We need a pneumatic two-finger angular gripper for pulling sprues out of injection moulds. The people who'd buy it build take-out robots and fit it to their own arm tooling, about 800 a year. It should grip sprues from 4.5 to 25 mm thick, close with 83 N at 6 bar (both jaws together, halfway up the main gripping faces) and hold a 0.4 kg sprue. Customers with thinner sprues must be able to change the gripping ends without opening the body. Figure on one pick every ten seconds round the clock, at 5 to 60 °C, with plastic dust about. It should close and open in no more than 0.15 s each.

The arm gives us one 4 mm hose from a 3/2 valve, with an M5 fitting and filtered air at 2.5 to 8 bar. When that line vents, the jaws have to open by themselves. The tool plate is fixed too: four M4 screws on 24 x 21 mm, going 6 mm into the gripper, and two 3 mm dowels 18 mm apart across its width. Keep everything inside 60 mm across the open jaws, 30 mm wide and 100 mm high, fitting excluded, and under 250 g. Some customers will add ordinary 4 mm round cylinder switches later, so leave them a place.

This is a mid-priced product: it has to last, but nobody pays extra for looks. We're a machine shop. There's money for one simple dedicated tool but none for moulds, and one fitter with a hand press puts them together.

The designer's answer:

**What the sprue and the arm demand**

1. **The force sets the cylinder.** I put the gripping faces about 40 mm from the pivots, where a swing of under 20° opens them well past a 25 mm sprue. 83 N there is 83 × 40 = 3.3 N m for both jaws. One hose means that air closes the jaws and a spring opens them, so the air must also beat the spring.

2. **The design load is 8 bar on a large, centred sprue.** Scaling 83 N by 8/6 gives 55 N a jaw. But on such a sprue the cylinder gives 94 N at 6 bar, and the spring does not grow with pressure, so the real figure is nearer 66 N, and I check the parts at that. At one pick every ten seconds the gripper makes about 3 million cycles a year, so spring and levers are fatigue parts.

**Getting a cylinder under the fingers**

3. **The cylinder lies across, under the pivots.** Stood upright, a 15 mm piston, 8 mm of stroke, a 7 mm cap and 10 mm of compressed spring stack to 40 mm. The top of a lying 20 mm bore is only 24.5 mm above the base. Upright, the tips would stand about 15 mm higher, some 6 mm over the 100 mm limit. Lying, its 47.5 mm length fits under jaws that spread to 53 mm anyway.

4. **The bore is 20 mm.** At 6 bar it gives 314 mm² × 0.6 = 188 N. On a 25 mm sprue the spring takes 23 N and the seal about 5 N. The 160 N left, on a 24.7 mm arm with 5% lost in the pivots, gives 3.76 N m, or 94 N at the teeth. A 16 mm bore gives 55 N by the same sum. A 25 mm bore gives 157 N that nobody asked for, and leaves 2.5 mm of wall in a 30 mm body, too little for screwed caps.

**Making two jaws move as one**

5. **One lever is driven and leads the other.** A lying piston pushes both tails the same way, but the jaws must turn opposite ways. So a pin in the piston drives the forked tail of one lever, and a round tooth on that lever sits in a notch of the other, midway between pivots 14 mm apart. The swing is 18.8°, which at 7 mm radius is only 2.3 mm of arc. One tooth covers that; gear segments would add cutting and nothing else.

6. **The stroke follows.** The pin runs 24.5 mm below the pivots, so it travels 2 × 24.5 × tan 9.4° = 8.1 mm. At 21.5 mm the stronger spring near shut would leave about 77 N at the teeth, 6 N short. The longer arm gives 77 × 24.5 / 21.5 = 88 N.

7. **The levers are 3 mm stainless steel 420, hardened.** At 8 bar the tooth carries 2620 N mm / 7.1 mm = 369 N. The tail is 5.6 mm wide at its narrow top, 9.5 mm above the pin, and sees 251 × 9.5 / (3 × 5.6² / 6) = 152 MPa. Local peaks are estimated near 350 MPa, still to be tested. Each lever turns on a hardened 4 mm dowel. The drive pivot carries about 470 N, or 470 / (4 × 3) = 39 MPa on a greased plain bore.

**Holding a sprue with a swinging jaw**

8. **Jaws are separate from levers.** Each is slit over its lever and clamped with two M4 screws, so gripping ends change from outside. One jaw design serves both sides, turned half a turn.

9. **Teeth hold thick sprues and lips thin ones.** Shut, the teeth stand 8.2 to 9 mm apart and the lips 3.6 mm. The thick jaw feet meet at that point and stop the swing. Open, the lips leave over 36 mm. Lips 4.2 mm apart would have only 0.3 mm to bite into a 4.5 mm sprue before the feet meet; these have 0.9 mm. They carry small teeth of their own, 0.35 mm high, because smooth lips would hold 0.4 kg only 1.8 times over.

10. **The angle costs grip.** On a 25 mm sprue each jaw still leans out 9.5°. A smooth sprue would be squeezed out unless friction passes tan 9.5° = 0.17, so the faces carry pyramids that bite.

**Opening without air**

11. **The spring** is of 1.2 mm wire, 15.8 mm across, with 4.5 active coils: 1.5 N/mm. It gives 19 N open and 31 N shut, against about 5 N of seal friction. Its shear stress runs from 450 to 740 MPa, and more force would raise that and cost grip.

12. **Speed and landing.** A 0.8 mm throttle in the port's cap slows the piston both ways. On opening it lands on a rubber ring, not on metal.

**Sealing next to an open window**

13. The tail enters the bore through a window, so only the port's side is pressurised. One lip seal does it, and its groove stops 1.3 mm short of the window's edge. Two PTFE guide rings keep the piston's metal off the bore.

**Making**

- Body: aluminium 6061-T6 from an extruded bar, the one dedicated tool. The profile brings the ridge, shoulders and both switch grooves. It is then sawn, bored, slit, reamed, tapped and hard anodised. Cutters need straight access from the ends, side, top and base.
- Cap and piston: turned 6061-T6. Spring cap: turned free-cutting steel, because the spring works on a 1.2 mm floor.
- Levers: flat blanks. Fork, tooth and notch are milled in one set-up with the pivot, then the lever is hardened and the flanks of fork and notch are ground. Inside corners of 1.2 mm suit a 2 mm cutter.
- Jaws: milled 6061-T6, with teeth from a V cutter run in straight lanes. A finer one cuts the lips.
- Rating disc: turned and anodised red.
- Bought: dowels, screws, lip seal, guide rings, O-rings and magnets. The spring is coiled to order.
- Hose and cables: one M5 port and no electrics. Two magnets in the piston face the grooves for optional switches.

**Assembly and service**

1. Fit pin, magnets, buffer ring, guide rings and seal to the piston.
2. Slide it into the greased bore from the port's end, seal last, so that the seal never crosses the window.
3. Screw in the port's cap with its O-ring.
4. Lower the drive lever onto the pin and press in its pivot. A feeler beside the lever keeps the cheeks from closing on it.
5. Slide the follower's notch over the tooth and press in its pivot.
6. Fit the spring and spring cap.
7. Clamp on the jaws, bond the disc, test for leaks at 8 bar and measure the grip at 6 bar, on a 9 mm and a 25 mm bar.

The spring comes out at its own end. A new piston seal means pushing out both pivots, which is slow.

**Check against the brief**

- Sprues of 4.5 to 25 mm: 25 mm is met, as the open lips leave over 36 mm. Shut, the teeth are 8.6 mm apart at their middle, so a 9 mm sprue has 0.4 mm in hand. The lips take 4.5 mm with 0.9 mm in hand. Both are at nominal sizes, and an error at the jaws' feet counts double at the lips. Those tolerances must be added up before release, and both thin ends are to be tested.
- 83 N at 6 bar: to be tested. The calculation gives 94 N on a 25 mm sprue, but about 88 N near shut, where the spring is stronger. That leaves only 5 N in hand for more friction than I assume, so the grip must be measured on a 9 mm sprue too.
- 0.4 kg: to be tested. At a friction of 0.1, 88 N at the teeth holds it just over twice on a 9 mm sprue. The lips stand further from the pivots and grip with about 69 N, which by plain friction holds it 1.8 times over. That is too little on a moving arm, so there it depends on the lips' own teeth, to be tested at the arm's full acceleration, which I need from you. If they slip, they must be cut deeper. On thick sprues it depends on the teeth biting.
- Close and open within 0.15 s: to be tested; estimates are 0.04 s to grip and 0.11 s to open.
- 2.5 to 8 bar: met for movement. At 2.5 bar, 78 N less 36 N of spring and friction still shuts the jaws, but they grip with only about 24 N, too little for 0.4 kg by plain friction. The manual therefore requires a pressure switch on the hose, which stops the arm lifting below the pressure proven for 0.4 kg. Do you need that load at 2.5 bar too? To push there as at 6 bar, the piston needs 188 / 0.25 = 752 mm², a 31 mm bore and so a body wider than your 30 mm limit.
- Opens when vented: met by calculation, 19 N against 5 N at the weakest point.
- Envelope: met. 53 mm across the open jaws, 27 mm wide, about 91 mm at the top of the swing.
- Under 250 g: met. I specify 202 g, and the pieces are estimated at about 182 g.
- Hose, tool plate, switches and changeable ends: met. The port is M5. The base has four M4 threads on 24 x 21 mm, 7 mm deep for your 6 mm, and two 3 mm H7 holes 18 mm apart. Two 4.2 mm grooves take 4 mm switches, and two outside screws free each jaw.
- 5 to 60 °C, dust and 3 million cycles a year: to be tested. The lever slot has no wiper, so dust can reach the grease; if that wears the joints, the slot needs a cover, which isn't in the model yet. The spring's wire grade is still to be chosen, and its 450 to 740 MPa checked against that wire's fatigue limit.
- Mid-range cost: not costed. The extrusion die and the ground levers are the items to watch.
- A sprue held off centre: to be tested. It can put the force of both jaws, about 132 N at 8 bar, on one jaw and double the load on the tooth, to 738 N. The tooth's 3.7 mm neck and the follower's 2.4 mm prong have to be worked out for fatigue at that load before release.
- Open: loss of air drops the sprue. The manual requires a non-return valve ahead of the 3/2 valve, which keeps the jaws shut if the supply fails, until the trapped air leaks away. A torn hose still opens them, so it also requires a fence round the arm's path. Can your customers fit both? I don't have your answer yet.

No gripper may run without the switch, valve and fence. The manual goes into each box and says so on its first page.

design.py (build123d, millimetres) builds the pieces and their assembly, and ends with product, the parts list, where each made piece names the folder of its shop programs. Its other words: bodies: what moves as one, the first standing still; joins: how the copies of a body hold; joints: a tree, each at 0 in the pose drawn; flexible: thin and springy; stops: copies that meet at the end of a range; loops: pins that close a linkage; springs: their two ends; order: each copy with the way it comes from, and how far; show: about six seconds of the product at work; stands: false if it is held, hung or bolted down; mounted: what a wall, door or bench holds; along: threaded on before the wire is fixed; yearly: how many are made in a year; spec: the ratings, loads, sizes and flows of such a product; drives: what moves each axis; tools: tool points with their payload; tolerances: datums, sizes and fits that matter, by piece.

FILE: design.py
"""Single-acting pneumatic two-finger angular gripper for large sprues.

Air at the port (-x) drives a piston along the body. A pin in the piston swings the drive lever by its forked tail,
and a round tooth on that lever swings the follower lever the other way. A spring opens the jaws again.
The teeth clamp sprues of 9 to 25 mm, and the lips those from 4.5 mm; thinner ones take other jaws on the same levers.
"""

import math

from build123d import *


# Body: an extruded profile, x along the bore, z up the fingers
BODY_L = 47.5
BODY_W = 27
SHOULDER_Z = 25.5  # at the outer edge
SHOULDER_SLOPE = 30
RIDGE_W = 15
RIDGE_Z = 43.5
RIDGE_TOP_L = 29  # between the two 45 degree ends
RIDGE_TOP_R = 2
RIDGE_END_R = 5
RIDGE_ROOT_R = 0.8
PROFILE_R = 0.5
CORNER_EDGE = 0.3  # chamfer on the four upright corners
GROOVE_D = 4.2  # C-slot for 4 mm round cylinder switches
GROOVE_MOUTH = 2.7
GROOVE_ANGLE = 41  # from upright, about the bore
GROOVE_RADIUS = 14.3
SLOT_W = 3.08
SLOT_FLOOR_Z = 27.3
SLOT_DIP_Z = 25.4  # the slot is deeper under the drive lever
SLOT_DIP_L = 8
SLOT_DIP_X = 3.5
SLOT_SAW_D = 63
BORE_Z = 14.5
BORE_D = 20  # H7 once it is hard anodised and polished
BORE_LEAD = 0.3  # lead-in for the seal
LEAD_ANGLE = 30
WINDOW_X = (-2.8, 10.2)  # undercut from the bore to the slot; the seal's groove stops 1.3 short of its edge
WINDOW_EDGE = 0.3  # chamfer for the guide rings, which run under its ends
WINDOW_D = 8
WINDOW_TOP_Z = 25.9
MOUNT_X = 24  # four M4 threads in the base, in the thick corners beside the bore, for the take-out tool
MOUNT_Y = 21
MOUNT_D = 4
MOUNT_CORE_D = 3.3
MOUNT_DEPTH = 7  # screws go in 6
MOUNT_CORE_DEPTH = 8.1
LOCATOR_PITCH = 18  # two holes 3 H7 in the base, for the tool's dowels ISO 8734
LOCATOR_D = 3
LOCATOR_CORE_D = 2.8
LOCATOR_DEPTH = 5
LOCATOR_CORE_DEPTH = 5.6
MOUTH = 0.3  # chamfer at the mouths of large holes
SMALL_MOUTH = 0.15
DOWEL_PRESS = 0.02  # dowel holes are reamed so much under size
DOWEL_LEAD = 0.5
DRILL_POINT = 0.3  # length of a drill's point, per diameter

# Rating disc
DISC_D = 17.8
DISC_T = 1
DISC_EDGE_R = 0.6
DISC_SEAT_D = 18
DISC_Z = 11.2

# Cap with the port, screwed in flush against a shoulder with 3.5 N m and low-strength thread lock
CAP_SEAT_D = 22.3
CAP_SEAT_LEAD = 0.5  # lead-in for the O-ring
CAP_D = CAP_SEAT_D - 0.08
CAP_EDGE = 0.1
CAP_L = 6.9
CAP_HEAD_L = 0.9
CAP_THREAD_D = 22  # M22 x 0.75
CAP_THREAD_PITCH = 0.75
CAP_NOSE_D = 21  # the plain end that seats
CAP_NOSE_L = 1.7
CAP_BOSS_D = 8  # holds the port's end and meets the buffer ring
CAP_BOSS_L = 5.4
PORT_D = 5  # M5 port to ISO 16030, for a push-in fitting
PORT_CORE_D = 4.2
PORT_DEPTH = 5.3
PORT_CORE_DEPTH = 6.5
CAP_SOCKET_DEPTH = 2.8  # socket T20 behind the port's thread, by which the cap is driven
CHIP_ROOM = 1.4
THROTTLE_D = 0.8  # holds the piston to 1.3 m/s as it shuts, and to 0.4 as it opens
ORING_ID = 20  # O-ring and its groove
ORING_CORD = 1.2
ORING_GROOVE_D = 20.4
ORING_GROOVE_W = 1.5

# Spring cap at the far end, with the same thread, torque and thread lock:
# a steel plug, since the spring's end works on its thin floor. Its socket T20 goes through, as the vent
SPRING_CAP_L = 4.8  # it stops the piston 0.5 beyond the stroke if the jaws are off
SPRING_CAP_FLOOR = 1.2
SPRING_CAP_BOSS_D = 9

# Piston, with all that it carries; x runs from the drive pin
PISTON_D = 19.6
PISTON_FRONT = 14.4
PISTON_REAR = 12.3
PISTON_EDGE = 0.2
PISTON_GAP = 0.5  # to the cap, when it rests on the buffer ring
LAND = 0.8
SEAL_GROOVE_D = 14  # groove 14 x 3 for a lip seal 20 x 14 x 2.55
SEAL_GROOVE_W = 3
SEAL_ID = 13.7  # free sizes of the seal, over its lips
SEAL_OD = 20.7
SEAL_W = 2.55
SEAL_HEEL = 2.7
SEAL_LIP = 0.8
SEAL_LIP_L = 1.4
GUIDE_T = 1  # two guide rings keep the piston's metal off the bore
GUIDE_W = 2.5
GUIDE_GAP = 1
GUIDE_GROOVE_D = BORE_D - 2 * GUIDE_T - 0.05
GUIDE_GROOVE_W = 2.6
BUFFER_ID = 5.5  # O-ring that takes the blow when the jaws open
BUFFER_CORD = 2
BUFFER_SQUEEZE = 0.2  # under the spring's force
BUFFER_SEAT_D = 8.8
BUFFER_GROOVE_D = 9.2  # undercut at the seat's floor, which the ring snaps into
BUFFER_GROOVE_W = 1.6
POCKET_W = 4.4
POCKET_FLOOR = 4.3  # under the axis
RECESS_D = 16.3
RECESS_DEPTH = 6.4
DRIVE_PIN_D = 3
DRIVE_PIN_L = 16
MAGNET_D = 4
MAGNET_T = 2
MAGNET_EDGE = 0.15
MAGNET_SEAT_D = 4.1
MAGNET_SEAT_R = 7.5  # from the axis to the seat's floor

# Return spring: 19 N open and 31 N shut, against about 5 N of the greased lip seal; 450 to 740 MPa
SPRING_WIRE = 1.2
SPRING_OD = 15.8
SPRING_COILS = 4.5
SPRING_FREE = 31

# Levers and jaws: u runs outward from the pivot and v up the finger
PIVOT_X = 7
PIVOT_Z = 39
PIVOT_D = 4
PIVOT_L = 14
PIVOT_SUNK = 0.2
PIVOT_PLAY = 0.03
OPEN = 16.5  # each jaw leans out so far when open
SWING = 18.8  # all that the jaws' thick feet allow: they meet with the lips 3.6 apart
LEVER_T = 3
BLADE_W = 10
BLADE_TOP = 26.5
BLADE_R = 0.6
BACK_U = 7  # the backs of lever and jaw are flush
TAPER_V = 12.5  # below this the back runs in toward the heel
TAPER_R = 20
HEEL_U = 5.8  # heel behind the pivot
HEEL_DROP = 7
HEEL_R = 4
BLEND_R = 5
SCREW_V = (11.5, 22.8)
LEVER_HOLE_D = 4.2
TAIL_L = 26.8  # forked tail
TAIL_TIP_R = 0.5
TAIL_ROOT = 15  # pivot to where the tail's straight edge begins
TAIL_ROOT_R = 4
TAIL_WAIST = 0.4  # there it has run in so far, to clear the spring
FORK_W = DRIVE_PIN_D + 0.05  # ground
FORK_ROOT = 23.3  # pivot to the centre of the slot's round end, which the pin never reaches
FORK_PUSH_W = 2.8  # the prong that takes the air's force
FORK_BACK_W = 1.6  # the prong that takes the spring's
TOOTH_D = 5  # tooth and notch between the levers
TOOTH_NECK = 3.7
TOOTH_ROOT_R = 2
NOTCH_W = TOOTH_D + 0.1
NOTCH_ROOT = 6.4
PRONG_TOP_W = 1.5
PRONG_LOW_W = 2.4  # this prong takes the grip
PRONG_L = 7.8
PRONG_R = 0.5
PRONG_OUTER_R = 0.9
PRONG_LOW_R = 1.8
RELIEF_X = -3.7  # room in the drive lever for the lower prong
INSIDE_R = 1.2  # a little over the radius of a 2 mm cutter

JAW_W = 25
JAW_FOOT_V = 7.2
JAW_TOP = 51.8
JAW_FOOT_U = -6
JAW_FLOOR_U = 0  # the face that the teeth stand on
JAW_FLOOR_V = 33.3
JAW_LIP_U = -3.1
JAW_TOP_R = 7.5
JAW_KNEE_R = 7
JAW_FOOT_R = 2.5
JAW_EDGE = 0.2
JAW_SLOT_W = LEVER_T + 0.04
JAW_SLOT_TOP = BLADE_TOP + 0.2
TEETH_ROWS = 4
TEETH_COLUMNS = 8
TEETH_LANE = 0.6
TEETH_H = 1.1
LIP_PITCH = 1  # small teeth on the lip, between V lanes
LIP_ROWS = 3
LIP_COLUMNS = 25
LIP_LANE_DEPTH = 0.35

SCREW_D = 4  # ISO 14580 M4 x 16, socket T20
SCREW_PITCH = 0.7
SCREW_L = 16
SCREW_HEAD_D = 7
SCREW_HEAD_H = 3.1
SCREW_CLEAR_D = 4.3
SCREW_SEAT_D = 7.6
SCREW_SEAT_DEPTH = 3.7
SCREW_RELIEF = 3  # the far cheek's thread ends so far under its face
SOCKET_OUTER = 3.95
SOCKET_INNER = 2.85
SOCKET_DEPTH = 1.5
SOCKET_PILOT_D = 2.9
SOCKET_R = 0.35
SCREW_EDGE = 0.3

# Ratings
BAR_WORK = 6
BAR_MAX = 8
CLOSING_N = 83  # both jaws together, in the middle of the teeth, at the working pressure
PAYLOAD_KG = 0.4


def turned(x, y, degrees):
    """The point (x, y), turned anticlockwise about the origin."""
    a = math.radians(degrees)
    return x * math.cos(a) - y * math.sin(a), x * math.sin(a) + y * math.cos(a)


# Sizes that follow from those above
GROOVE_Y, GROOVE_RISE = turned(0, GROOVE_RADIUS, -GROOVE_ANGLE)
RIDGE_ROOT_Z = SHOULDER_Z + (BODY_W - RIDGE_W) / 2 * math.tan(math.radians(SHOULDER_SLOPE))
RIDGE_END_Z = RIDGE_Z - (BODY_L - RIDGE_TOP_L) / 2
CAP_CORE_D = CAP_THREAD_D - CAP_THREAD_PITCH
CAP_SEAT_L = CAP_HEAD_L + ORING_GROOVE_W
TAP_RUN_OUT = 1.5 * CAP_THREAD_PITCH
CAP_HOLE_DEPTH = PORT_CORE_DEPTH + CAP_SOCKET_DEPTH + CHIP_ROOM
THROTTLE_Z = CAP_HOLE_DEPTH - CHIP_ROOM / 2
PISTON_X = CAP_L + PISTON_GAP + PISTON_FRONT - BODY_L / 2  # the drive pin, with the jaws open
SEAL_X = LAND + SEAL_GROOVE_W / 2 - PISTON_FRONT
GUIDES_X = (SEAL_X + (SEAL_GROOVE_W + GUIDE_GROOVE_W) / 2 + LAND, PISTON_REAR - LAND - GUIDE_GROOVE_W / 2)
POCKET_X = (GUIDES_X[0] + GUIDE_GROOVE_W / 2 + LAND, GUIDES_X[1] - GUIDE_GROOVE_W / 2 - LAND)
BUFFER_SEAT_DEPTH = CAP_BOSS_L - PISTON_GAP + BUFFER_CORD - BUFFER_SQUEEZE
BUFFER_X = BUFFER_SEAT_DEPTH - (BUFFER_CORD - BUFFER_SQUEEZE) / 2 - PISTON_FRONT
SPRING_X = PISTON_X + PISTON_REAR - RECESS_DEPTH
SPRING_L = BODY_L / 2 - SPRING_CAP_FLOOR - SPRING_X
PIVOT_LEAD_Y = PIVOT_SUNK + PIVOT_L - RIDGE_W / 2
ARM = PIVOT_Z - BORE_Z
HALF = SWING / 2  # the levers are drawn at half stroke, where the fork is upright and the notch level
FORK_X = turned(PISTON_X - PIVOT_X, -ARM, HALF)[0]
TOOTH_X = -PIVOT_X / math.cos(math.radians(HALF))  # both levers lean alike at both ends of the stroke
STROKE = 2 * ARM * math.tan(math.radians(HALF))
INNER_U = BACK_U - BLADE_W
SCREW_U = BACK_U - BLADE_W / 2
TEETH_PITCH = JAW_W / TEETH_COLUMNS
JAW_FLOOR_TOP = JAW_FLOOR_V + TEETH_ROWS * TEETH_PITCH + TEETH_LANE
GRIP_V = (JAW_FLOOR_V + JAW_FLOOR_TOP) / 2
LIP_V = (JAW_FLOOR_TOP + JAW_FLOOR_U - JAW_LIP_U + JAW_TOP) / 2
ON_BASE = (Align.CENTER, Align.CENTER, Align.MIN)


def rounded(corners):
    """A face through corners (x, y, radius), given anticlockwise."""
    with BuildSketch() as face:
        Polygon(*[corner[:2] for corner in corners], align=None)
        for x, y, radius in corners:
            if radius:
                fillet(face.vertices().sort_by_distance((x, y, 0))[0], radius)
    return face.sketch


def drill_point(d):
    """The cone that a drill leaves under a hole whose floor is z = 0."""
    return Pos(0, 0, -d * DRILL_POINT) * Solid.make_cone(0, d / 2, d * DRILL_POINT)


def base_hole(d, depth, core_d, core_depth):
    """A blind hole from z = 0 upward: its chamfer, its tapped or reamed part, and the drilled hole beyond."""
    with BuildPart() as hole:
        with BuildSketch(Plane.XZ):
            Polygon((0, 0), (d / 2 + SMALL_MOUTH, 0), (d / 2, SMALL_MOUTH), (d / 2, depth), (core_d / 2, depth),
                    (core_d / 2, core_depth), (0, core_depth + core_d * DRILL_POINT), align=None)
        revolve(axis=Axis.Z)
    return hole.part


def lead(length):
    """How much wider, a side, a lead-in of that length makes a mouth."""
    return length * math.tan(math.radians(LEAD_ANGLE))


def six_lobe():
    """The socket T20 of the jaws' screws and of both caps."""
    lobe = SOCKET_OUTER / 6
    with BuildSketch() as socket:
        Circle(SOCKET_OUTER / 2)
        with PolarLocations(SOCKET_INNER / 2 + lobe, 6):
            Circle(lobe, mode=Mode.SUBTRACT)
        fillet(socket.vertices(), SOCKET_R)
    return socket.sketch


def body_profile():
    """The section of the extruded bar, without its hole."""
    half = [(BODY_W / 2, 0, PROFILE_R), (BODY_W / 2, SHOULDER_Z, PROFILE_R),
            (RIDGE_W / 2, RIDGE_ROOT_Z, RIDGE_ROOT_R), (RIDGE_W / 2, RIDGE_Z, PROFILE_R)]
    with BuildSketch() as profile:
        add(rounded(half + [(-y, z, r) for y, z, r in reversed(half)]))
        for side in (1, -1):
            with Locations(Location((side * GROOVE_Y, BORE_Z + GROOVE_RISE), -side * SHOULDER_SLOPE)):
                Circle(GROOVE_D / 2, mode=Mode.SUBTRACT)
                Rectangle(GROOVE_MOUTH, GROOVE_MOUTH, align=(Align.CENTER, Align.MIN), mode=Mode.SUBTRACT)
    return profile.sketch


def body_side():
    """The body seen from the side, with the ridge's sloping ends."""
    half = [(BODY_L / 2, 0, 0), (BODY_L / 2, RIDGE_END_Z, RIDGE_END_R), (RIDGE_TOP_L / 2, RIDGE_Z, RIDGE_TOP_R)]
    return rounded(half + [(-x, z, r) for x, z, r in reversed(half)])


def cap_thread(depth):
    """(depth, radius) from the end of a cap's thread in the body, over its shoulder, into the cylinder."""
    return [(depth - TAP_RUN_OUT, CAP_THREAD_D / 2), (depth - TAP_RUN_OUT, CAP_CORE_D / 2), (depth, CAP_CORE_D / 2),
            (depth, BORE_D / 2 + lead(BORE_LEAD)), (depth + BORE_LEAD, BORE_D / 2)]


def window():
    """What the undercut takes from the top of the bore, with the chamfers at its ends."""
    (near, far), bore = WINDOW_X, BORE_D / 2
    ease = 2 * WINDOW_EDGE
    with BuildPart() as cut:
        with BuildSketch(Plane.XY.offset(BORE_Z)):
            Polygon((far + ease, 0), (far + ease, bore - WINDOW_EDGE), (far, bore + WINDOW_EDGE), (far, BORE_D),
                    (near, BORE_D), (near, bore + WINDOW_EDGE), (near - ease, bore - WINDOW_EDGE), (near - ease, 0),
                    align=None)
        revolve(axis=Axis((0, 0, BORE_Z), (1, 0, 0)))
        with Locations((0, 0, WINDOW_TOP_Z - WINDOW_D / 2)):
            Cylinder(WINDOW_D / 2, BODY_L, rotation=(0, 90, 0), mode=Mode.INTERSECT)
    return cut.part


def make_body():
    end, seat, thread = BODY_L / 2, CAP_SEAT_D / 2, CAP_THREAD_D / 2
    near = [(0, 0), (0, seat + lead(CAP_SEAT_LEAD)), (CAP_SEAT_LEAD, seat), (CAP_SEAT_L, seat), (CAP_SEAT_L, thread),
            *cap_thread(CAP_L)]
    far = [(0, 0), (0, thread + MOUTH), (MOUTH, thread), *cap_thread(SPRING_CAP_L)]
    with BuildPart() as body:
        extrude(Plane.YZ * body_profile(), end, both=True)
        extrude(Plane.XZ * body_side(), BODY_W, both=True, mode=Mode.INTERSECT)
        with BuildSketch() as plan:
            Rectangle(BODY_L, BODY_W)
            chamfer(plan.vertices(), CORNER_EDGE)
        extrude(amount=RIDGE_Z, mode=Mode.INTERSECT)
        # cylinder, with a thread for a cap at each end
        with BuildSketch(Plane.XY.offset(BORE_Z)):
            Polygon(*[(end - s, r) for s, r in far], *[(s - end, r) for s, r in reversed(near)], align=None)
        revolve(axis=Axis((0, 0, BORE_Z), (1, 0, 0)), mode=Mode.SUBTRACT)
        # lever slot, and the window from it to the cylinder
        with BuildSketch(Plane.XZ):
            with Locations((0, SLOT_FLOOR_Z)):
                Rectangle(BODY_L, RIDGE_Z, align=(Align.CENTER, Align.MIN))
            with Locations((SLOT_DIP_X, SLOT_DIP_Z + SLOT_SAW_D / 2)):
                SlotCenterToCenter(SLOT_DIP_L, SLOT_SAW_D)
        extrude(amount=SLOT_W / 2, both=True, mode=Mode.SUBTRACT)
        add(window(), mode=Mode.SUBTRACT)
        # pivot holes, reamed through both cheeks
        with Locations(Plane.XZ.offset(RIDGE_W / 2)), Locations((PIVOT_X, PIVOT_Z), (-PIVOT_X, PIVOT_Z)):
            CounterSinkHole((PIVOT_D - DOWEL_PRESS) / 2, PIVOT_D / 2 + SMALL_MOUTH, RIDGE_W, 90)
        # seat of the rating disc
        with Locations(Pos(0, -BODY_W / 2, DISC_Z) * Rot(-90, 0, 0)):
            Cylinder(DISC_SEAT_D / 2, DISC_T, align=ON_BASE, mode=Mode.SUBTRACT)
            Cone(DISC_SEAT_D / 2 + MOUTH, DISC_SEAT_D / 2, MOUTH, align=ON_BASE, mode=Mode.SUBTRACT)
        # base: mounting threads and dowel holes
        with GridLocations(MOUNT_X, MOUNT_Y, 2, 2):
            add(base_hole(MOUNT_D, MOUNT_DEPTH, MOUNT_CORE_D, MOUNT_CORE_DEPTH), mode=Mode.SUBTRACT)
        with GridLocations(0, LOCATOR_PITCH, 1, 2):
            add(base_hole(LOCATOR_D, LOCATOR_DEPTH, LOCATOR_CORE_D, LOCATOR_CORE_DEPTH), mode=Mode.SUBTRACT)
    return body.part


def cap_nose(length):
    """(radius, z) from the end of a cap's thread to the face that seats."""
    thread, nose, start = CAP_THREAD_D / 2, CAP_NOSE_D / 2, length - CAP_NOSE_L
    return [(thread, start - (thread - nose)), (nose, start), (nose, length - CAP_EDGE), (nose - CAP_EDGE, length)]


def make_cap():
    """Its face lies on z = 0, and its boss points up."""
    head, root, boss, top = CAP_D / 2, ORING_GROOVE_D / 2, CAP_BOSS_D / 2, CAP_L + CAP_BOSS_L
    with BuildPart() as cap:
        with BuildSketch(Plane.XZ):
            Polygon((0, 0), (head - CAP_EDGE, 0), (head, CAP_EDGE), (head, CAP_HEAD_L), (root, CAP_HEAD_L),
                    (root, CAP_SEAT_L), (CAP_THREAD_D / 2, CAP_SEAT_L), *cap_nose(CAP_L), (boss, CAP_L),
                    (boss, top - CAP_EDGE), (boss - CAP_EDGE, top), (0, top), align=None)
        revolve(axis=Axis.Z)
        # port, socket with room for the broach's chips, and throttle
        add(base_hole(PORT_D, PORT_DEPTH, PORT_CORE_D, PORT_CORE_DEPTH), mode=Mode.SUBTRACT)
        extrude(six_lobe(), PORT_CORE_DEPTH + CAP_SOCKET_DEPTH, mode=Mode.SUBTRACT)
        with Locations(Pos(0, 0, CAP_HOLE_DEPTH) * Rot(180, 0, 0)):
            Cylinder(SOCKET_PILOT_D / 2, CAP_HOLE_DEPTH, align=ON_BASE, mode=Mode.SUBTRACT)
            add(drill_point(SOCKET_PILOT_D), mode=Mode.SUBTRACT)
        with Locations(Plane.YZ), Locations((0, THROTTLE_Z)):
            Cylinder(THROTTLE_D / 2, CAP_BOSS_D, align=ON_BASE, mode=Mode.SUBTRACT)
    return cap.part


def make_spring_cap():
    """Its face lies on z = 0, and the spring's seat is open upward."""
    thread, seat, boss, top = CAP_THREAD_D / 2, RECESS_D / 2, SPRING_CAP_BOSS_D / 2, SPRING_CAP_L
    with BuildPart() as cap:
        with BuildSketch(Plane.XZ):
            Polygon((0, 0), (thread - MOUTH, 0), (thread, MOUTH), *cap_nose(top), (seat + MOUTH, top),
                    (seat, top - MOUTH), (seat, SPRING_CAP_FLOOR), (boss, SPRING_CAP_FLOOR), (boss, top - MOUTH),
                    (boss - MOUTH, top), (0, top), align=None)
        revolve(axis=Axis.Z)
        Hole(SOCKET_PILOT_D / 2)
        extrude(six_lobe(), top, mode=Mode.SUBTRACT)
        Cone(SOCKET_OUTER / 2 + SMALL_MOUTH, 0, SOCKET_OUTER / 2 + SMALL_MOUTH, align=ON_BASE, mode=Mode.SUBTRACT)
    return cap.part


def magnet_seats():
    """The floors of the two magnets' seats in the piston; each faces a sensor groove."""
    return [Rot(side * GROOVE_ANGLE, 0, 0) * Pos(0, 0, MAGNET_SEAT_R) for side in (1, -1)]


def make_piston():
    """Along x, with the drive pin at the origin and the pocket up; the air meets its -x end."""
    front, rear, skirt = -PISTON_FRONT, PISTON_REAR, PISTON_D / 2
    recess, seat = RECESS_D / 2, BUFFER_SEAT_D / 2
    with BuildPart() as piston:
        with BuildSketch():
            Polygon((rear - RECESS_DEPTH, 0), (rear - RECESS_DEPTH, recess), (rear - MOUTH, recess),
                    (rear, recess + MOUTH), (rear, skirt - PISTON_EDGE), (rear - PISTON_EDGE, skirt),
                    (front + PISTON_EDGE, skirt), (front, skirt - PISTON_EDGE), (front, seat + MOUTH),
                    (front + MOUTH, seat), (front + BUFFER_SEAT_DEPTH, seat), (front + BUFFER_SEAT_DEPTH, 0), align=None)
            with Locations((SEAL_X, SEAL_GROOVE_D / 2)):
                Rectangle(SEAL_GROOVE_W, skirt, align=(Align.CENTER, Align.MIN), mode=Mode.SUBTRACT)
            with Locations(*[(x, GUIDE_GROOVE_D / 2) for x in GUIDES_X]):
                Rectangle(GUIDE_GROOVE_W, skirt, align=(Align.CENTER, Align.MIN), mode=Mode.SUBTRACT)
            with Locations((front + BUFFER_SEAT_DEPTH, 0)):
                Rectangle(BUFFER_GROOVE_W, BUFFER_GROOVE_D / 2, align=(Align.MAX, Align.MIN), mode=Mode.SUBTRACT)
        revolve(axis=Axis.X)
        with BuildSketch(Plane.XY.offset(-POCKET_FLOOR)), Locations((sum(POCKET_X) / 2, 0)):
            SlotOverall(POCKET_X[1] - POCKET_X[0], POCKET_W)
        extrude(amount=PISTON_D, mode=Mode.SUBTRACT)
        Cylinder((DRIVE_PIN_D - DOWEL_PRESS) / 2, BORE_D, rotation=(90, 0, 0), mode=Mode.SUBTRACT)
        with Locations(*magnet_seats()):
            Cylinder(MAGNET_SEAT_D / 2, skirt, align=ON_BASE, mode=Mode.SUBTRACT)
            add(drill_point(MAGNET_SEAT_D), mode=Mode.SUBTRACT)
    return piston.part


def on_blade(u, v):
    """A point of the finger, in a lever's own coordinates."""
    return turned(u, v, HALF - OPEN)


def inner_edge_at(y):
    """Where the blade's inner edge crosses the height y."""
    lean = math.radians(OPEN - HALF)
    return INNER_U / math.cos(lean) + y * math.tan(lean), y


def blade_corners():
    """What both levers share: from the heel up the back, and over the top to the inner edge."""
    return [(*on_blade(HEEL_U, -HEEL_DROP), HEEL_R), (*on_blade(BACK_U, TAPER_V), TAPER_R),
            (*on_blade(BACK_U, BLADE_TOP), BLADE_R), (*on_blade(INNER_U, BLADE_TOP), BLADE_R)]


def drive_lever_outline(fork_w=FORK_W):
    left, right = FORK_X - FORK_W / 2 - FORK_BACK_W, FORK_X + FORK_W / 2 + FORK_PUSH_W
    neck = TOOTH_NECK / 2
    with BuildSketch() as outline:
        add(rounded(blade_corners() + [
            (*inner_edge_at(neck), INSIDE_R), (TOOTH_X, neck, 0), (TOOTH_X, -neck, 0), (RELIEF_X, -neck, TOOTH_ROOT_R),
            (left, -FORK_ROOT, BLEND_R), (left, -TAIL_L, TAIL_TIP_R), (right, -TAIL_L, TAIL_TIP_R),
            (right - TAIL_WAIST, -TAIL_ROOT, TAIL_ROOT_R)]))
        with Locations((TOOTH_X, 0)):
            Circle(TOOTH_D / 2)
        throat = TOOTH_X + math.sqrt(TOOTH_D ** 2 - TOOTH_NECK ** 2) / 2
        for side in (1, -1):
            fillet(outline.vertices().sort_by_distance((throat, side * neck, 0))[0], INSIDE_R)
        with Locations((FORK_X, -TAIL_L)):
            SlotCenterToCenter(2 * (TAIL_L - FORK_ROOT), fork_w, rotation=90, mode=Mode.SUBTRACT)
        for side in (1, -1):
            fillet(outline.vertices().sort_by_distance((FORK_X + side * fork_w / 2, -TAIL_L, 0))[0], TAIL_TIP_R)
    return outline.sketch


def follower_lever_outline():
    top, low = NOTCH_W / 2 + PRONG_TOP_W, -NOTCH_W / 2 - PRONG_LOW_W
    with BuildSketch() as outline:
        add(rounded(blade_corners() + [
            (*inner_edge_at(top), INSIDE_R), (-PRONG_L, top, PRONG_OUTER_R), (-PRONG_L, low, PRONG_LOW_R)]))
        with Locations((-PRONG_L, 0)):
            SlotCenterToCenter(2 * (PRONG_L - NOTCH_ROOT), NOTCH_W, mode=Mode.SUBTRACT)
        for side in (1, -1):
            fillet(outline.vertices().sort_by_distance((-PRONG_L, side * NOTCH_W / 2, 0))[0], PRONG_R)
    return outline.sketch


def lever(outline):
    """A flat lever on z = 0, its pivot at the origin."""
    with BuildPart() as part:
        extrude(outline, LEVER_T)
        Hole((PIVOT_D + PIVOT_PLAY) / 2)
        with Locations(*[on_blade(SCREW_U, v) for v in SCREW_V]):
            Hole(LEVER_HOLE_D / 2)
    return part.part


def make_drive_lever():
    return lever(drive_lever_outline())


def make_follower_lever():
    return lever(follower_lever_outline())


def jaw_outline(floor=JAW_FLOOR_U):
    """The jaw from the side, in u and v; knee and lip slope at 45 degrees to the face at u = floor."""
    low, high = JAW_FLOOR_V - JAW_FLOOR_U, JAW_FLOOR_TOP + JAW_FLOOR_U
    return rounded([(BACK_U, JAW_FOOT_V, JAW_FOOT_R), (BACK_U, JAW_TOP, JAW_TOP_R), (JAW_LIP_U, JAW_TOP, 0),
                    (JAW_LIP_U, high - JAW_LIP_U, 0), (floor, high - floor, 0), (floor, low + floor, 0),
                    (JAW_FOOT_U, low + JAW_FOOT_U, JAW_KNEE_R), (JAW_FOOT_U, JAW_FOOT_V, JAW_FOOT_R)])


def make_jaw():
    """x is u and y is v; the screws come from -z."""
    holes = [(SCREW_U, v) for v in SCREW_V]
    with BuildPart() as jaw:
        extrude(jaw_outline(), JAW_W / 2, both=True)
        sides = jaw.faces().sort_by(Axis.Z)
        chamfer(sides[0].edges() + sides[-1].edges(), JAW_EDGE)
        # field of pyramids
        with BuildSketch(Plane((JAW_FLOOR_U, GRIP_V, 0), x_dir=(0, 1, 0), z_dir=(-1, 0, 0))):
            with GridLocations(TEETH_PITCH, TEETH_PITCH, TEETH_ROWS, TEETH_COLUMNS):
                Rectangle(TEETH_PITCH - TEETH_LANE, TEETH_PITCH - TEETH_LANE)
        extrude(amount=TEETH_H, taper=45)
        # lanes across and along the lip, which leave its small teeth
        lane = math.sqrt(2) * LIP_LANE_DEPTH
        with BuildSketch(Plane.XY), Locations((JAW_LIP_U, LIP_V)):
            with GridLocations(0, LIP_PITCH, 1, LIP_ROWS - 1):
                Rectangle(lane, lane, rotation=45)
        extrude(amount=JAW_W, both=True, mode=Mode.SUBTRACT)
        with BuildSketch(Plane.XZ.offset(-JAW_TOP)), Locations((JAW_LIP_U, 0)):
            with GridLocations(0, LIP_PITCH, 1, LIP_COLUMNS - 1):
                Rectangle(lane, lane, rotation=45)
        extrude(amount=JAW_TOP - JAW_FLOOR_TOP, both=True, mode=Mode.SUBTRACT)
        # slot for the lever
        with Locations((0, JAW_SLOT_TOP)):
            Box(JAW_W, JAW_TOP, JAW_SLOT_W, align=(Align.CENTER, Align.MAX, Align.CENTER), mode=Mode.SUBTRACT)
        # the near cheek takes the screws' heads, and the far cheek their threads
        with Locations(Plane.XY.offset(-JAW_W / 2)), Locations(*holes):
            Cylinder(SCREW_SEAT_D / 2, SCREW_SEAT_DEPTH, align=ON_BASE, mode=Mode.SUBTRACT)
            Cone(SCREW_SEAT_D / 2 + SMALL_MOUTH, SCREW_SEAT_D / 2, SMALL_MOUTH, align=ON_BASE, mode=Mode.SUBTRACT)
            Cylinder(SCREW_CLEAR_D / 2, JAW_W / 2, align=ON_BASE, mode=Mode.SUBTRACT)
        with Locations(Plane.XY.offset(JAW_W / 2)), Locations(*holes):
            Hole(SCREW_D / 2, JAW_W / 2)
            CounterSinkHole(SCREW_CLEAR_D / 2, SCREW_CLEAR_D / 2 + JAW_EDGE, SCREW_RELIEF, 90)
    return jaw.part


def make_disc():
    with BuildPart() as disc:
        Cylinder(DISC_D / 2, DISC_T, align=ON_BASE)
        fillet(disc.edges().sort_by(Axis.Z)[-1], DISC_EDGE_R)
    return disc.part


def make_spring():
    # the room that the coils take at their fitted length
    with BuildPart() as spring:
        Cylinder(SPRING_OD / 2, SPRING_L, align=ON_BASE)
        Hole(SPRING_OD / 2 - SPRING_WIRE)
    return spring.part


def make_screw():
    with BuildPart() as screw:
        Cylinder(SCREW_HEAD_D / 2, SCREW_HEAD_H, align=ON_BASE)
        fillet(screw.edges().sort_by(Axis.Z)[-1], SCREW_EDGE)
        with Locations((0, 0, -SCREW_L)):
            Cylinder(SCREW_D / 2, SCREW_L, align=ON_BASE)
        chamfer(screw.edges().sort_by(Axis.Z)[0], SCREW_PITCH / 2)
        extrude(Plane.XY.offset(SCREW_HEAD_H) * six_lobe(), -SOCKET_DEPTH, mode=Mode.SUBTRACT)
    return screw.part


def dowel(d, length):
    """ISO 8734; its lead, which goes in first, lies on z = 0."""
    with BuildPart() as pin:
        with Locations((0, 0, DOWEL_LEAD)):
            Cylinder(d / 2, length - DOWEL_LEAD, align=ON_BASE)
        fillet(pin.edges().sort_by(Axis.Z)[-1], 0.08 * d)
        Cone(d / 2 - DOWEL_LEAD * math.tan(math.radians(15)), d / 2, DOWEL_LEAD, align=ON_BASE)
    return pin.part


def make_pivot_pin():
    return dowel(PIVOT_D, PIVOT_L)


def make_drive_pin():
    return dowel(DRIVE_PIN_D, DRIVE_PIN_L)


def make_piston_seal():
    """Its heel lies on z = 0, and its lips point up, toward the air."""
    inner, outer, middle = SEAL_ID / 2, SEAL_OD / 2, (SEAL_ID + SEAL_OD) / 4
    edge, root = SEAL_W - SEAL_LIP / 3, SEAL_W - SEAL_LIP_L
    with BuildPart() as seal:
        with BuildSketch(Plane.XZ):
            Polygon((SEAL_GROOVE_D / 2, 0), (SEAL_GROOVE_D / 2 + SEAL_HEEL, 0), (outer, edge), (outer - SEAL_LIP, SEAL_W),
                    (middle, root), (middle - SEAL_LIP, root), (inner + SEAL_LIP, SEAL_W), (inner, edge), align=None)
        revolve(axis=Axis.Z)
    return seal.part


def make_guide_ring():
    """As it lies in its groove, with its slit toward +y."""
    with BuildPart() as ring:
        Cylinder(GUIDE_GROOVE_D / 2 + GUIDE_T, GUIDE_W)
        Hole(GUIDE_GROOVE_D / 2)
        Box(GUIDE_GAP, BORE_D, GUIDE_W, align=(Align.CENTER, Align.MIN, Align.CENTER), mode=Mode.SUBTRACT)
    return ring.part


def make_buffer_ring():
    with BuildPart() as ring:
        Torus((BUFFER_ID + BUFFER_CORD) / 2, BUFFER_CORD / 2)
    return ring.part


def make_cap_o_ring():
    """Stretched onto the root of its groove."""
    with BuildPart() as ring:
        Torus((ORING_GROOVE_D + ORING_CORD) / 2, ORING_CORD / 2)
    return ring.part


def make_magnet():
    with BuildPart() as magnet:
        Cylinder(MAGNET_D / 2, MAGNET_T, align=ON_BASE)
        chamfer(magnet.edges().filter_by(GeomType.CIRCLE), MAGNET_EDGE)
    return magnet.part


# Places, with the jaws open
HALF_TURN = Rot(0, 0, 180)
UPRIGHT = Rot(90, 0, 0)
ALONG_BORE = Rot(0, 90, 0)
PIVOT_AT = Pos(PIVOT_X, 0, PIVOT_Z)
LEVER_AT = PIVOT_AT * Rot(0, HALF, 0) * UPRIGHT * Pos(0, 0, -LEVER_T / 2)
JAW_AT = PIVOT_AT * Rot(0, OPEN, 0) * UPRIGHT
SCREWS_AT = [JAW_AT * Pos(SCREW_U, v, SCREW_SEAT_DEPTH - JAW_W / 2) * Rot(180, 0, 0) for v in SCREW_V]
PISTON_AT = Pos(PISTON_X, 0, BORE_Z)
CAP_AT = Pos(-BODY_L / 2, 0, BORE_Z) * ALONG_BORE
BOTH = (Location(), HALF_TURN)

if __name__ == "__main__":
    body, cap, spring_cap, piston = make_body(), make_cap(), make_spring_cap(), make_piston()
    drive_lever, follower_lever, jaw, disc = make_drive_lever(), make_follower_lever(), make_jaw(), make_disc()
    spring, screw, pivot_pin, drive_pin = make_spring(), make_screw(), make_pivot_pin(), make_drive_pin()
    seal, guide_ring, buffer_ring = make_piston_seal(), make_guide_ring(), make_buffer_ring()
    o_ring, magnet = make_cap_o_ring(), make_magnet()
    assembly = Compound(children=[
        Location() * body,  # Body-1
        CAP_AT * cap,  # Cap-1
        CAP_AT * Pos(0, 0, CAP_SEAT_L - ORING_GROOVE_W / 2) * o_ring,  # Cap O-ring-1
        HALF_TURN * CAP_AT * spring_cap,  # Spring cap-1
        PISTON_AT * piston,  # Piston-1
        PISTON_AT * Pos(SEAL_X + SEAL_GROOVE_W / 2, 0, 0) * HALF_TURN * ALONG_BORE * seal,  # Piston seal-1
        *[PISTON_AT * Pos(x, 0, 0) * ALONG_BORE * guide_ring for x in GUIDES_X],  # Guide ring
        PISTON_AT * Pos(BUFFER_X, 0, 0) * ALONG_BORE * buffer_ring,  # Buffer ring-1
        PISTON_AT * UPRIGHT * Pos(0, 0, -DRIVE_PIN_L / 2) * drive_pin,  # Drive pin-1
        *[PISTON_AT * seat * magnet for seat in magnet_seats()],  # Magnet
        Pos(SPRING_X, 0, BORE_Z) * ALONG_BORE * spring,  # Return spring-1
        LEVER_AT * drive_lever,  # Drive lever-1
        HALF_TURN * LEVER_AT * follower_lever,  # Follower lever-1
        *[Pos(side * PIVOT_X, PIVOT_LEAD_Y, PIVOT_Z) * UPRIGHT * pivot_pin for side in (1, -1)],  # Pivot pin
        *[side * JAW_AT * jaw for side in BOTH],  # Jaw
        *[side * place * screw for side in BOTH for place in SCREWS_AT],  # Jaw screw
        Pos(0, DISC_T - BODY_W / 2, DISC_Z) * UPRIGHT * disc,  # Rating disc-1
    ])


def leaning(degrees, length=1):
    """A direction that leans from upright toward +x."""
    x, z = turned(0, length, -degrees)
    return [x, 0, z]


PISTON_AREA = math.pi / 4 * BORE_D ** 2
JAW_MAX_N = 66  # on each jaw at 8 bar, on a 25 mm sprue, less spring and friction
TOOTH_Z = PIVOT_Z + PIVOT_X * math.tan(math.radians(HALF))
GRIP_AT = list((JAW_AT * Pos(JAW_FLOOR_U - TEETH_H, GRIP_V, 0)).position)


def lever_tolerances(flanks):
    """What both levers hold: their thickness and pivot bore, beside the working edges that are given."""
    face, bore = on_blade(SCREW_U, sum(SCREW_V) / 2), [0, 0, LEVER_T / 2]
    return {"general": "ISO 2768-mK", "datums": [[*face, 0], bore],
            "features": [{"at": [*face, LEVER_T], "place": 0.01, "ra": 0.4}, {"at": bore, "size": "H7", "ra": 0.4}, *flanks]}


# Supply: air at 2.5 to 8 bar from a 3/2 valve on the robot. The port shuts the jaws, and the spring opens them.
# Nothing is electric: the grooves take optional switches.
product = {
    "name": "Pneumatic two-finger angular gripper",
    "yearly": 800,
    "pieces": {
        "Body": {"folder": "body", "material": "aluminium 6061-T6", "finish": "#505155 anodised aluminium"},
        "Cap": {"folder": "cap", "material": "aluminium 6061-T6", "finish": "#56575a anodised aluminium"},
        "Spring cap": {"folder": "spring_cap", "material": "free-cutting steel 11SMnPb30", "finish": "blackened steel"},
        "Piston": {"folder": "piston", "material": "aluminium 6061-T6", "finish": "aluminium"},
        "Drive lever": {"folder": "drive_lever", "material": "stainless steel 420", "finish": "ground steel"},
        "Follower lever": {"folder": "follower_lever", "material": "stainless steel 420", "finish": "ground steel"},
        "Jaw": {"folder": "jaw", "material": "aluminium 6061-T6", "finish": "#505155 anodised aluminium"},
        "Rating disc": {"folder": "rating_disc", "material": "aluminium 6061-T6", "finish": "#b8323c anodised aluminium"},
        "Return spring": {"folder": "return_spring", "material": "spring steel", "finish": "spring steel"},
        "Jaw screw": {"bought": "six-lobe cheese head screw ISO 14580 M4x16, 8.8, with thread lock patch",
                      "material": "steel", "finish": "zinc steel", "grams": 2.2,
                      "threads": [{"male": True, "d": SCREW_D, "pitch": SCREW_PITCH, "from": [0, 0, 0], "to": [0, 0, -SCREW_L]}]},
        "Pivot pin": {"bought": "hardened dowel pin 4 m6 x 14, steel, ISO 8734", "material": "hardened steel, 60 HRC",
                      "finish": "ground steel", "grams": 1.37},
        "Drive pin": {"bought": "hardened dowel pin 3 m6 x 16, steel, ISO 8734", "material": "hardened steel, 60 HRC",
                      "finish": "ground steel", "grams": 0.89},
        "Piston seal": {"bought": "pneumatic piston lip seal 20 x 14 x 2.55, U-cup, single acting, NBR 80, 16 bar",
                        "material": "rubber NBR", "finish": "black rubber", "grams": 0.4},
        "Guide ring": {"bought": "slit piston guide ring 20 x 18 x 2.5, carbon-filled PTFE", "material": "PTFE",
                       "finish": "dark grey plastic", "grams": 0.3, "flexible": True},
        "Buffer ring": {"bought": f"ORING {BUFFER_ID}x{BUFFER_CORD}", "material": "rubber NBR", "finish": "black rubber"},
        "Cap O-ring": {"bought": f"ORING {ORING_ID}x{ORING_CORD}", "material": "rubber NBR", "finish": "black rubber"},
        "Magnet": {"bought": f"MAGNET {MAGNET_D}x{MAGNET_T}"},
    },
    "bodies": {
        "frame": ["Body-1"],
        "piston": ["Piston-1", "Piston seal-1", "Guide ring-1", "Guide ring-2", "Buffer ring-1", "Drive pin-1",
                   "Magnet-1", "Magnet-2", "Return spring-1"],
        "right finger": ["Drive lever-1", "Jaw-1", "Jaw screw-1", "Jaw screw-2"],
        "left finger": ["Follower lever-1", "Jaw-2", "Jaw screw-3", "Jaw screw-4"],
    },
    "joins": [
        *[[f"Pivot pin-{n}", "Body-1", "press"] for n in (1, 2)],
        *[[f"Magnet-{n}", "Piston-1", "glue"] for n in (1, 2)],
        ["Drive pin-1", "Piston-1", "press"],
        ["Jaw-1", "Drive lever-1", "clamp"],
        ["Jaw-2", "Follower lever-1", "clamp"],
        ["Rating disc-1", "Body-1", "glue"],
    ],
    "joints": [
        {"name": "piston", "type": "slide", "on": "frame", "moves": "piston", "at": [PISTON_X, 0, BORE_Z],
         "axis": [1, 0, 0], "range": [0, STROKE]},
        {"name": "right jaw", "type": "hinge", "on": "frame", "moves": "right finger", "at": [PIVOT_X, 0, PIVOT_Z],
         "axis": [0, -1, 0], "range": [0, SWING]},
        {"name": "left jaw", "type": "hinge", "on": "frame", "moves": "left finger", "at": [-PIVOT_X, 0, PIVOT_Z],
         "axis": [0, 1, 0], "range": [0, SWING]},
    ],
    "loops": [
        {"between": ["right finger", "piston"], "type": "slot", "at": [PISTON_X, 0, BORE_Z], "axis": [0, 1, 0],
         "along": leaning(HALF)},
        {"between": ["left finger", "right finger"], "type": "slot", "at": [0, 0, TOOTH_Z], "axis": [0, 1, 0],
         "along": leaning(90 - HALF)},
    ],
    "stops": [
        {"joint": "piston", "at": 0, "between": ["Buffer ring-1", "Cap-1"]},
        {"joint": "piston", "at": STROKE, "between": ["Jaw-1", "Jaw-2"]},
    ],
    "springs": [{"copy": "Return spring-1", "from": ["piston", [SPRING_X, 0, BORE_Z]],
                 "to": ["frame", [SPRING_X + SPRING_L, 0, BORE_Z]]}],
    # rated and peak are bore times pressure, before the spring and the seals' friction
    "drives": [{"joint": "piston", "by": ["Body-1", "Piston-1"], "rated": round(PISTON_AREA * BAR_WORK / 10),
                "peak": round(PISTON_AREA * BAR_MAX / 10), "speed": 400}],
    "tools": [{"on": "Jaw-1", "at": GRIP_AT, "payload_kg": PAYLOAD_KG}],
    # The piston goes in from the port's end, seal last, so that the seal never meets the window.
    # Bore, seal, lever slot, pivots, fork and tooth get lithium grease NLGI 1 with PTFE.
    # The caps' threads are degreased, and get activator and low-strength anaerobic thread lock.
    # Each pivot pin is pressed with the far cheek on an anvil and a forked feeler that fills the play beside the lever,
    # so that the cheeks can't close on it; the feeler is drawn out afterwards.
    # O-ring, seal and guide rings are stretched over the lands into their grooves, not slid on
    "order": [
        {"put": ["Body-1"]},
        {"group": "piston", "steps": [
            {"put": ["Piston-1"]},
            {"put": ["Drive pin-1"], "from": [0, -1, 0], "travel": 20},
            {"put": ["Magnet-1"], "from": [0, -GROOVE_Y, GROOVE_RISE], "travel": 5},
            {"put": ["Magnet-2"], "from": [0, GROOVE_Y, GROOVE_RISE], "travel": 5},
            {"put": ["Buffer ring-1"], "from": [-1, 0, 0], "travel": 9},
            {"put": ["Guide ring-1"], "from": [-1, 0, 0], "travel": 9},
            {"put": ["Guide ring-2"], "from": [1, 0, 0], "travel": 6},
            {"put": ["Piston seal-1"], "from": [-1, 0, 0], "travel": 6}]},
        {"put": ["@piston"], "from": [-1, 0, 0], "travel": 38},
        {"group": "cap", "steps": [{"put": ["Cap-1"]}, {"put": ["Cap O-ring-1"], "from": [-1, 0, 0], "travel": 4}]},
        {"put": ["@cap"], "from": [-1, 0, 0], "travel": 15},
        {"put": ["Drive lever-1"], "path": [leaning(HALF, 3), leaning(HALF + 16, 5), leaning(HALF, 30)]},
        {"put": ["Pivot pin-1"], "from": [0, -1, 0], "travel": 18},
        {"put": ["Follower lever-1"], "path": [leaning(90 - HALF, -3.6), leaning(-OPEN, 15)]},
        {"put": ["Pivot pin-2"], "from": [0, -1, 0], "travel": 18},
        {"put": ["Return spring-1"], "from": [1, 0, 0], "travel": 22},
        {"put": ["Spring cap-1"], "from": [1, 0, 0], "travel": 16},
        {"put": ["Jaw-1"], "from": leaning(OPEN), "travel": 24},
        {"put": ["Jaw screw-1", "Jaw screw-2"], "from": [0, 1, 0], "travel": 24},
        {"put": ["Jaw-2"], "from": leaning(-OPEN), "travel": 24},
        {"put": ["Jaw screw-3", "Jaw screw-4"], "from": [0, -1, 0], "travel": 24},
        {"put": ["Rating disc-1"], "from": [0, -1, 0], "travel": 5},
    ],
    "show": [
        {"move": {"piston": STROKE}, "seconds": 1.2},
        {"move": {"piston": 0}, "seconds": 1.2},
        {"move": {"piston": STROKE}, "seconds": 0.6},
        {"move": {"piston": STROKE}, "seconds": 1.5},
        {"move": {"piston": 0}, "seconds": 1.5},
    ],
    "stands": False,  # it is bolted to the take-out tool by its base
    "mounted": ["Body-1"],
    # sizes hold after coating
    "tolerances": {
        "Body": {"general": "ISO 2768-mK", "datums": [[0, 0, 0], [0, -BODY_W / 2, SHOULDER_Z - 1]],
                 "features": [{"at": [0, 0, BORE_Z - BORE_D / 2], "size": "H7", "ra": 0.4},
                              {"at": [CAP_HEAD_L - BODY_L / 2, CAP_SEAT_D / 2, BORE_Z], "size": "H8", "ra": 0.8},
                              *[{"at": [side * PIVOT_X, RIDGE_W / 4, PIVOT_Z], "size": "H7", "position": 0.05}
                                for side in (1, -1)],
                              *[{"at": [0, side * LOCATOR_PITCH / 2, LOCATOR_DEPTH / 2], "size": "H7", "position": 0.04}
                                for side in (1, -1)],
                              *[{"at": [0, side * SLOT_W / 2, PIVOT_Z], "place": 0.02} for side in (1, -1)],
                              {"at": [WINDOW_X[0], 0, SLOT_DIP_Z - WINDOW_EDGE], "place": 0.1}]},
        "Cap": {"general": "ISO 2768-fH", "datums": [[CAP_BOSS_D, 0, CAP_L], [CAP_D / 2, 0, CAP_HEAD_L / 2]],
                "features": [{"at": [CAP_D / 2, 0, CAP_HEAD_L / 2], "size": "h9"},
                             {"at": [ORING_GROOVE_D / 2, 0, CAP_SEAT_L - ORING_GROOVE_W / 2], "size": "h9", "ra": 1.6}]},
        "Piston": {"general": "ISO 2768-fH", "datums": [[0, 0, -PISTON_D / 2], [-PISTON_FRONT, 0, SEAL_GROOVE_D / 2]],
                   "features": [{"at": [0, 0, -PISTON_D / 2], "size": "h9"},
                                {"at": [SEAL_X, 0, SEAL_GROOVE_D / 2], "size": "h9", "ra": 1.6},
                                *[{"at": [x, 0, GUIDE_GROOVE_D / 2], "size": "h8"} for x in GUIDES_X],
                                {"at": [0, POCKET_W, 0], "d": DRIVE_PIN_D - DOWEL_PRESS, "size": "H7", "position": 0.1}]},
        "Drive lever": lever_tolerances(
            [{"at": [FORK_X + side * FORK_W / 2, -ARM, LEVER_T / 2], "place": 0.01} for side in (1, -1)]
            + [{"at": [TOOTH_X - TOOTH_D / 2, 0, LEVER_T / 2], "size": "js10", "position": 0.05}]),
        "Follower lever": lever_tolerances(
            [{"at": [TOOTH_X, side * NOTCH_W / 2, LEVER_T / 2], "place": 0.01} for side in (1, -1)]),
        "Jaw": {"general": "ISO 2768-mK", "datums": [[SCREW_U, GRIP_V, -JAW_W / 2], [BACK_U, JAW_FLOOR_V, 0]],
                "features": [{"at": [INNER_U, TAPER_V, side * JAW_SLOT_W / 2], "place": 0.02} for side in (1, -1)]},
    },
    "spec": {
        "grams": 202,
        "size": [None, BODY_W, 90],
        "celsius": [5, 60],
        "mates": [["Cap-1", "M5"], ["Body-1", "M4"], ["Body-1", f"holes {MOUNT_X}"], ["Body-1", f"holes {LOCATOR_PITCH}"]],
        # newtons is the torque of both jaws in N mm, all of which passes through the drive lever
        "work": [{"drive": "piston", "by": "fluid", "out": "right jaw", "travel": SWING,
                  "newtons": round(CLOSING_N * GRIP_V), "rated": round(PISTON_AREA * BAR_WORK / 10)}],
        "loads": [{"in": "Body-1", "bar": BAR_MAX},
                  *[{"on": f"Jaw-{n}", "newtons": JAW_MAX_N, "way": leaning(side * (90 + OPEN)),
                     "at": [side * GRIP_AT[0], *GRIP_AT[1:]]} for n, side in ((1, 1), (2, -1))]],
        "flows": [{"of": "air", "bar": BAR_MAX, "bore": THROTTLE_D, "in": [1 - BODY_L / 2, 0, BORE_Z],
                   "out": [CAP_L + PISTON_GAP / 2 - BODY_L / 2, 0, BORE_Z - SEAL_GROOVE_D / 2]}],
    },
}
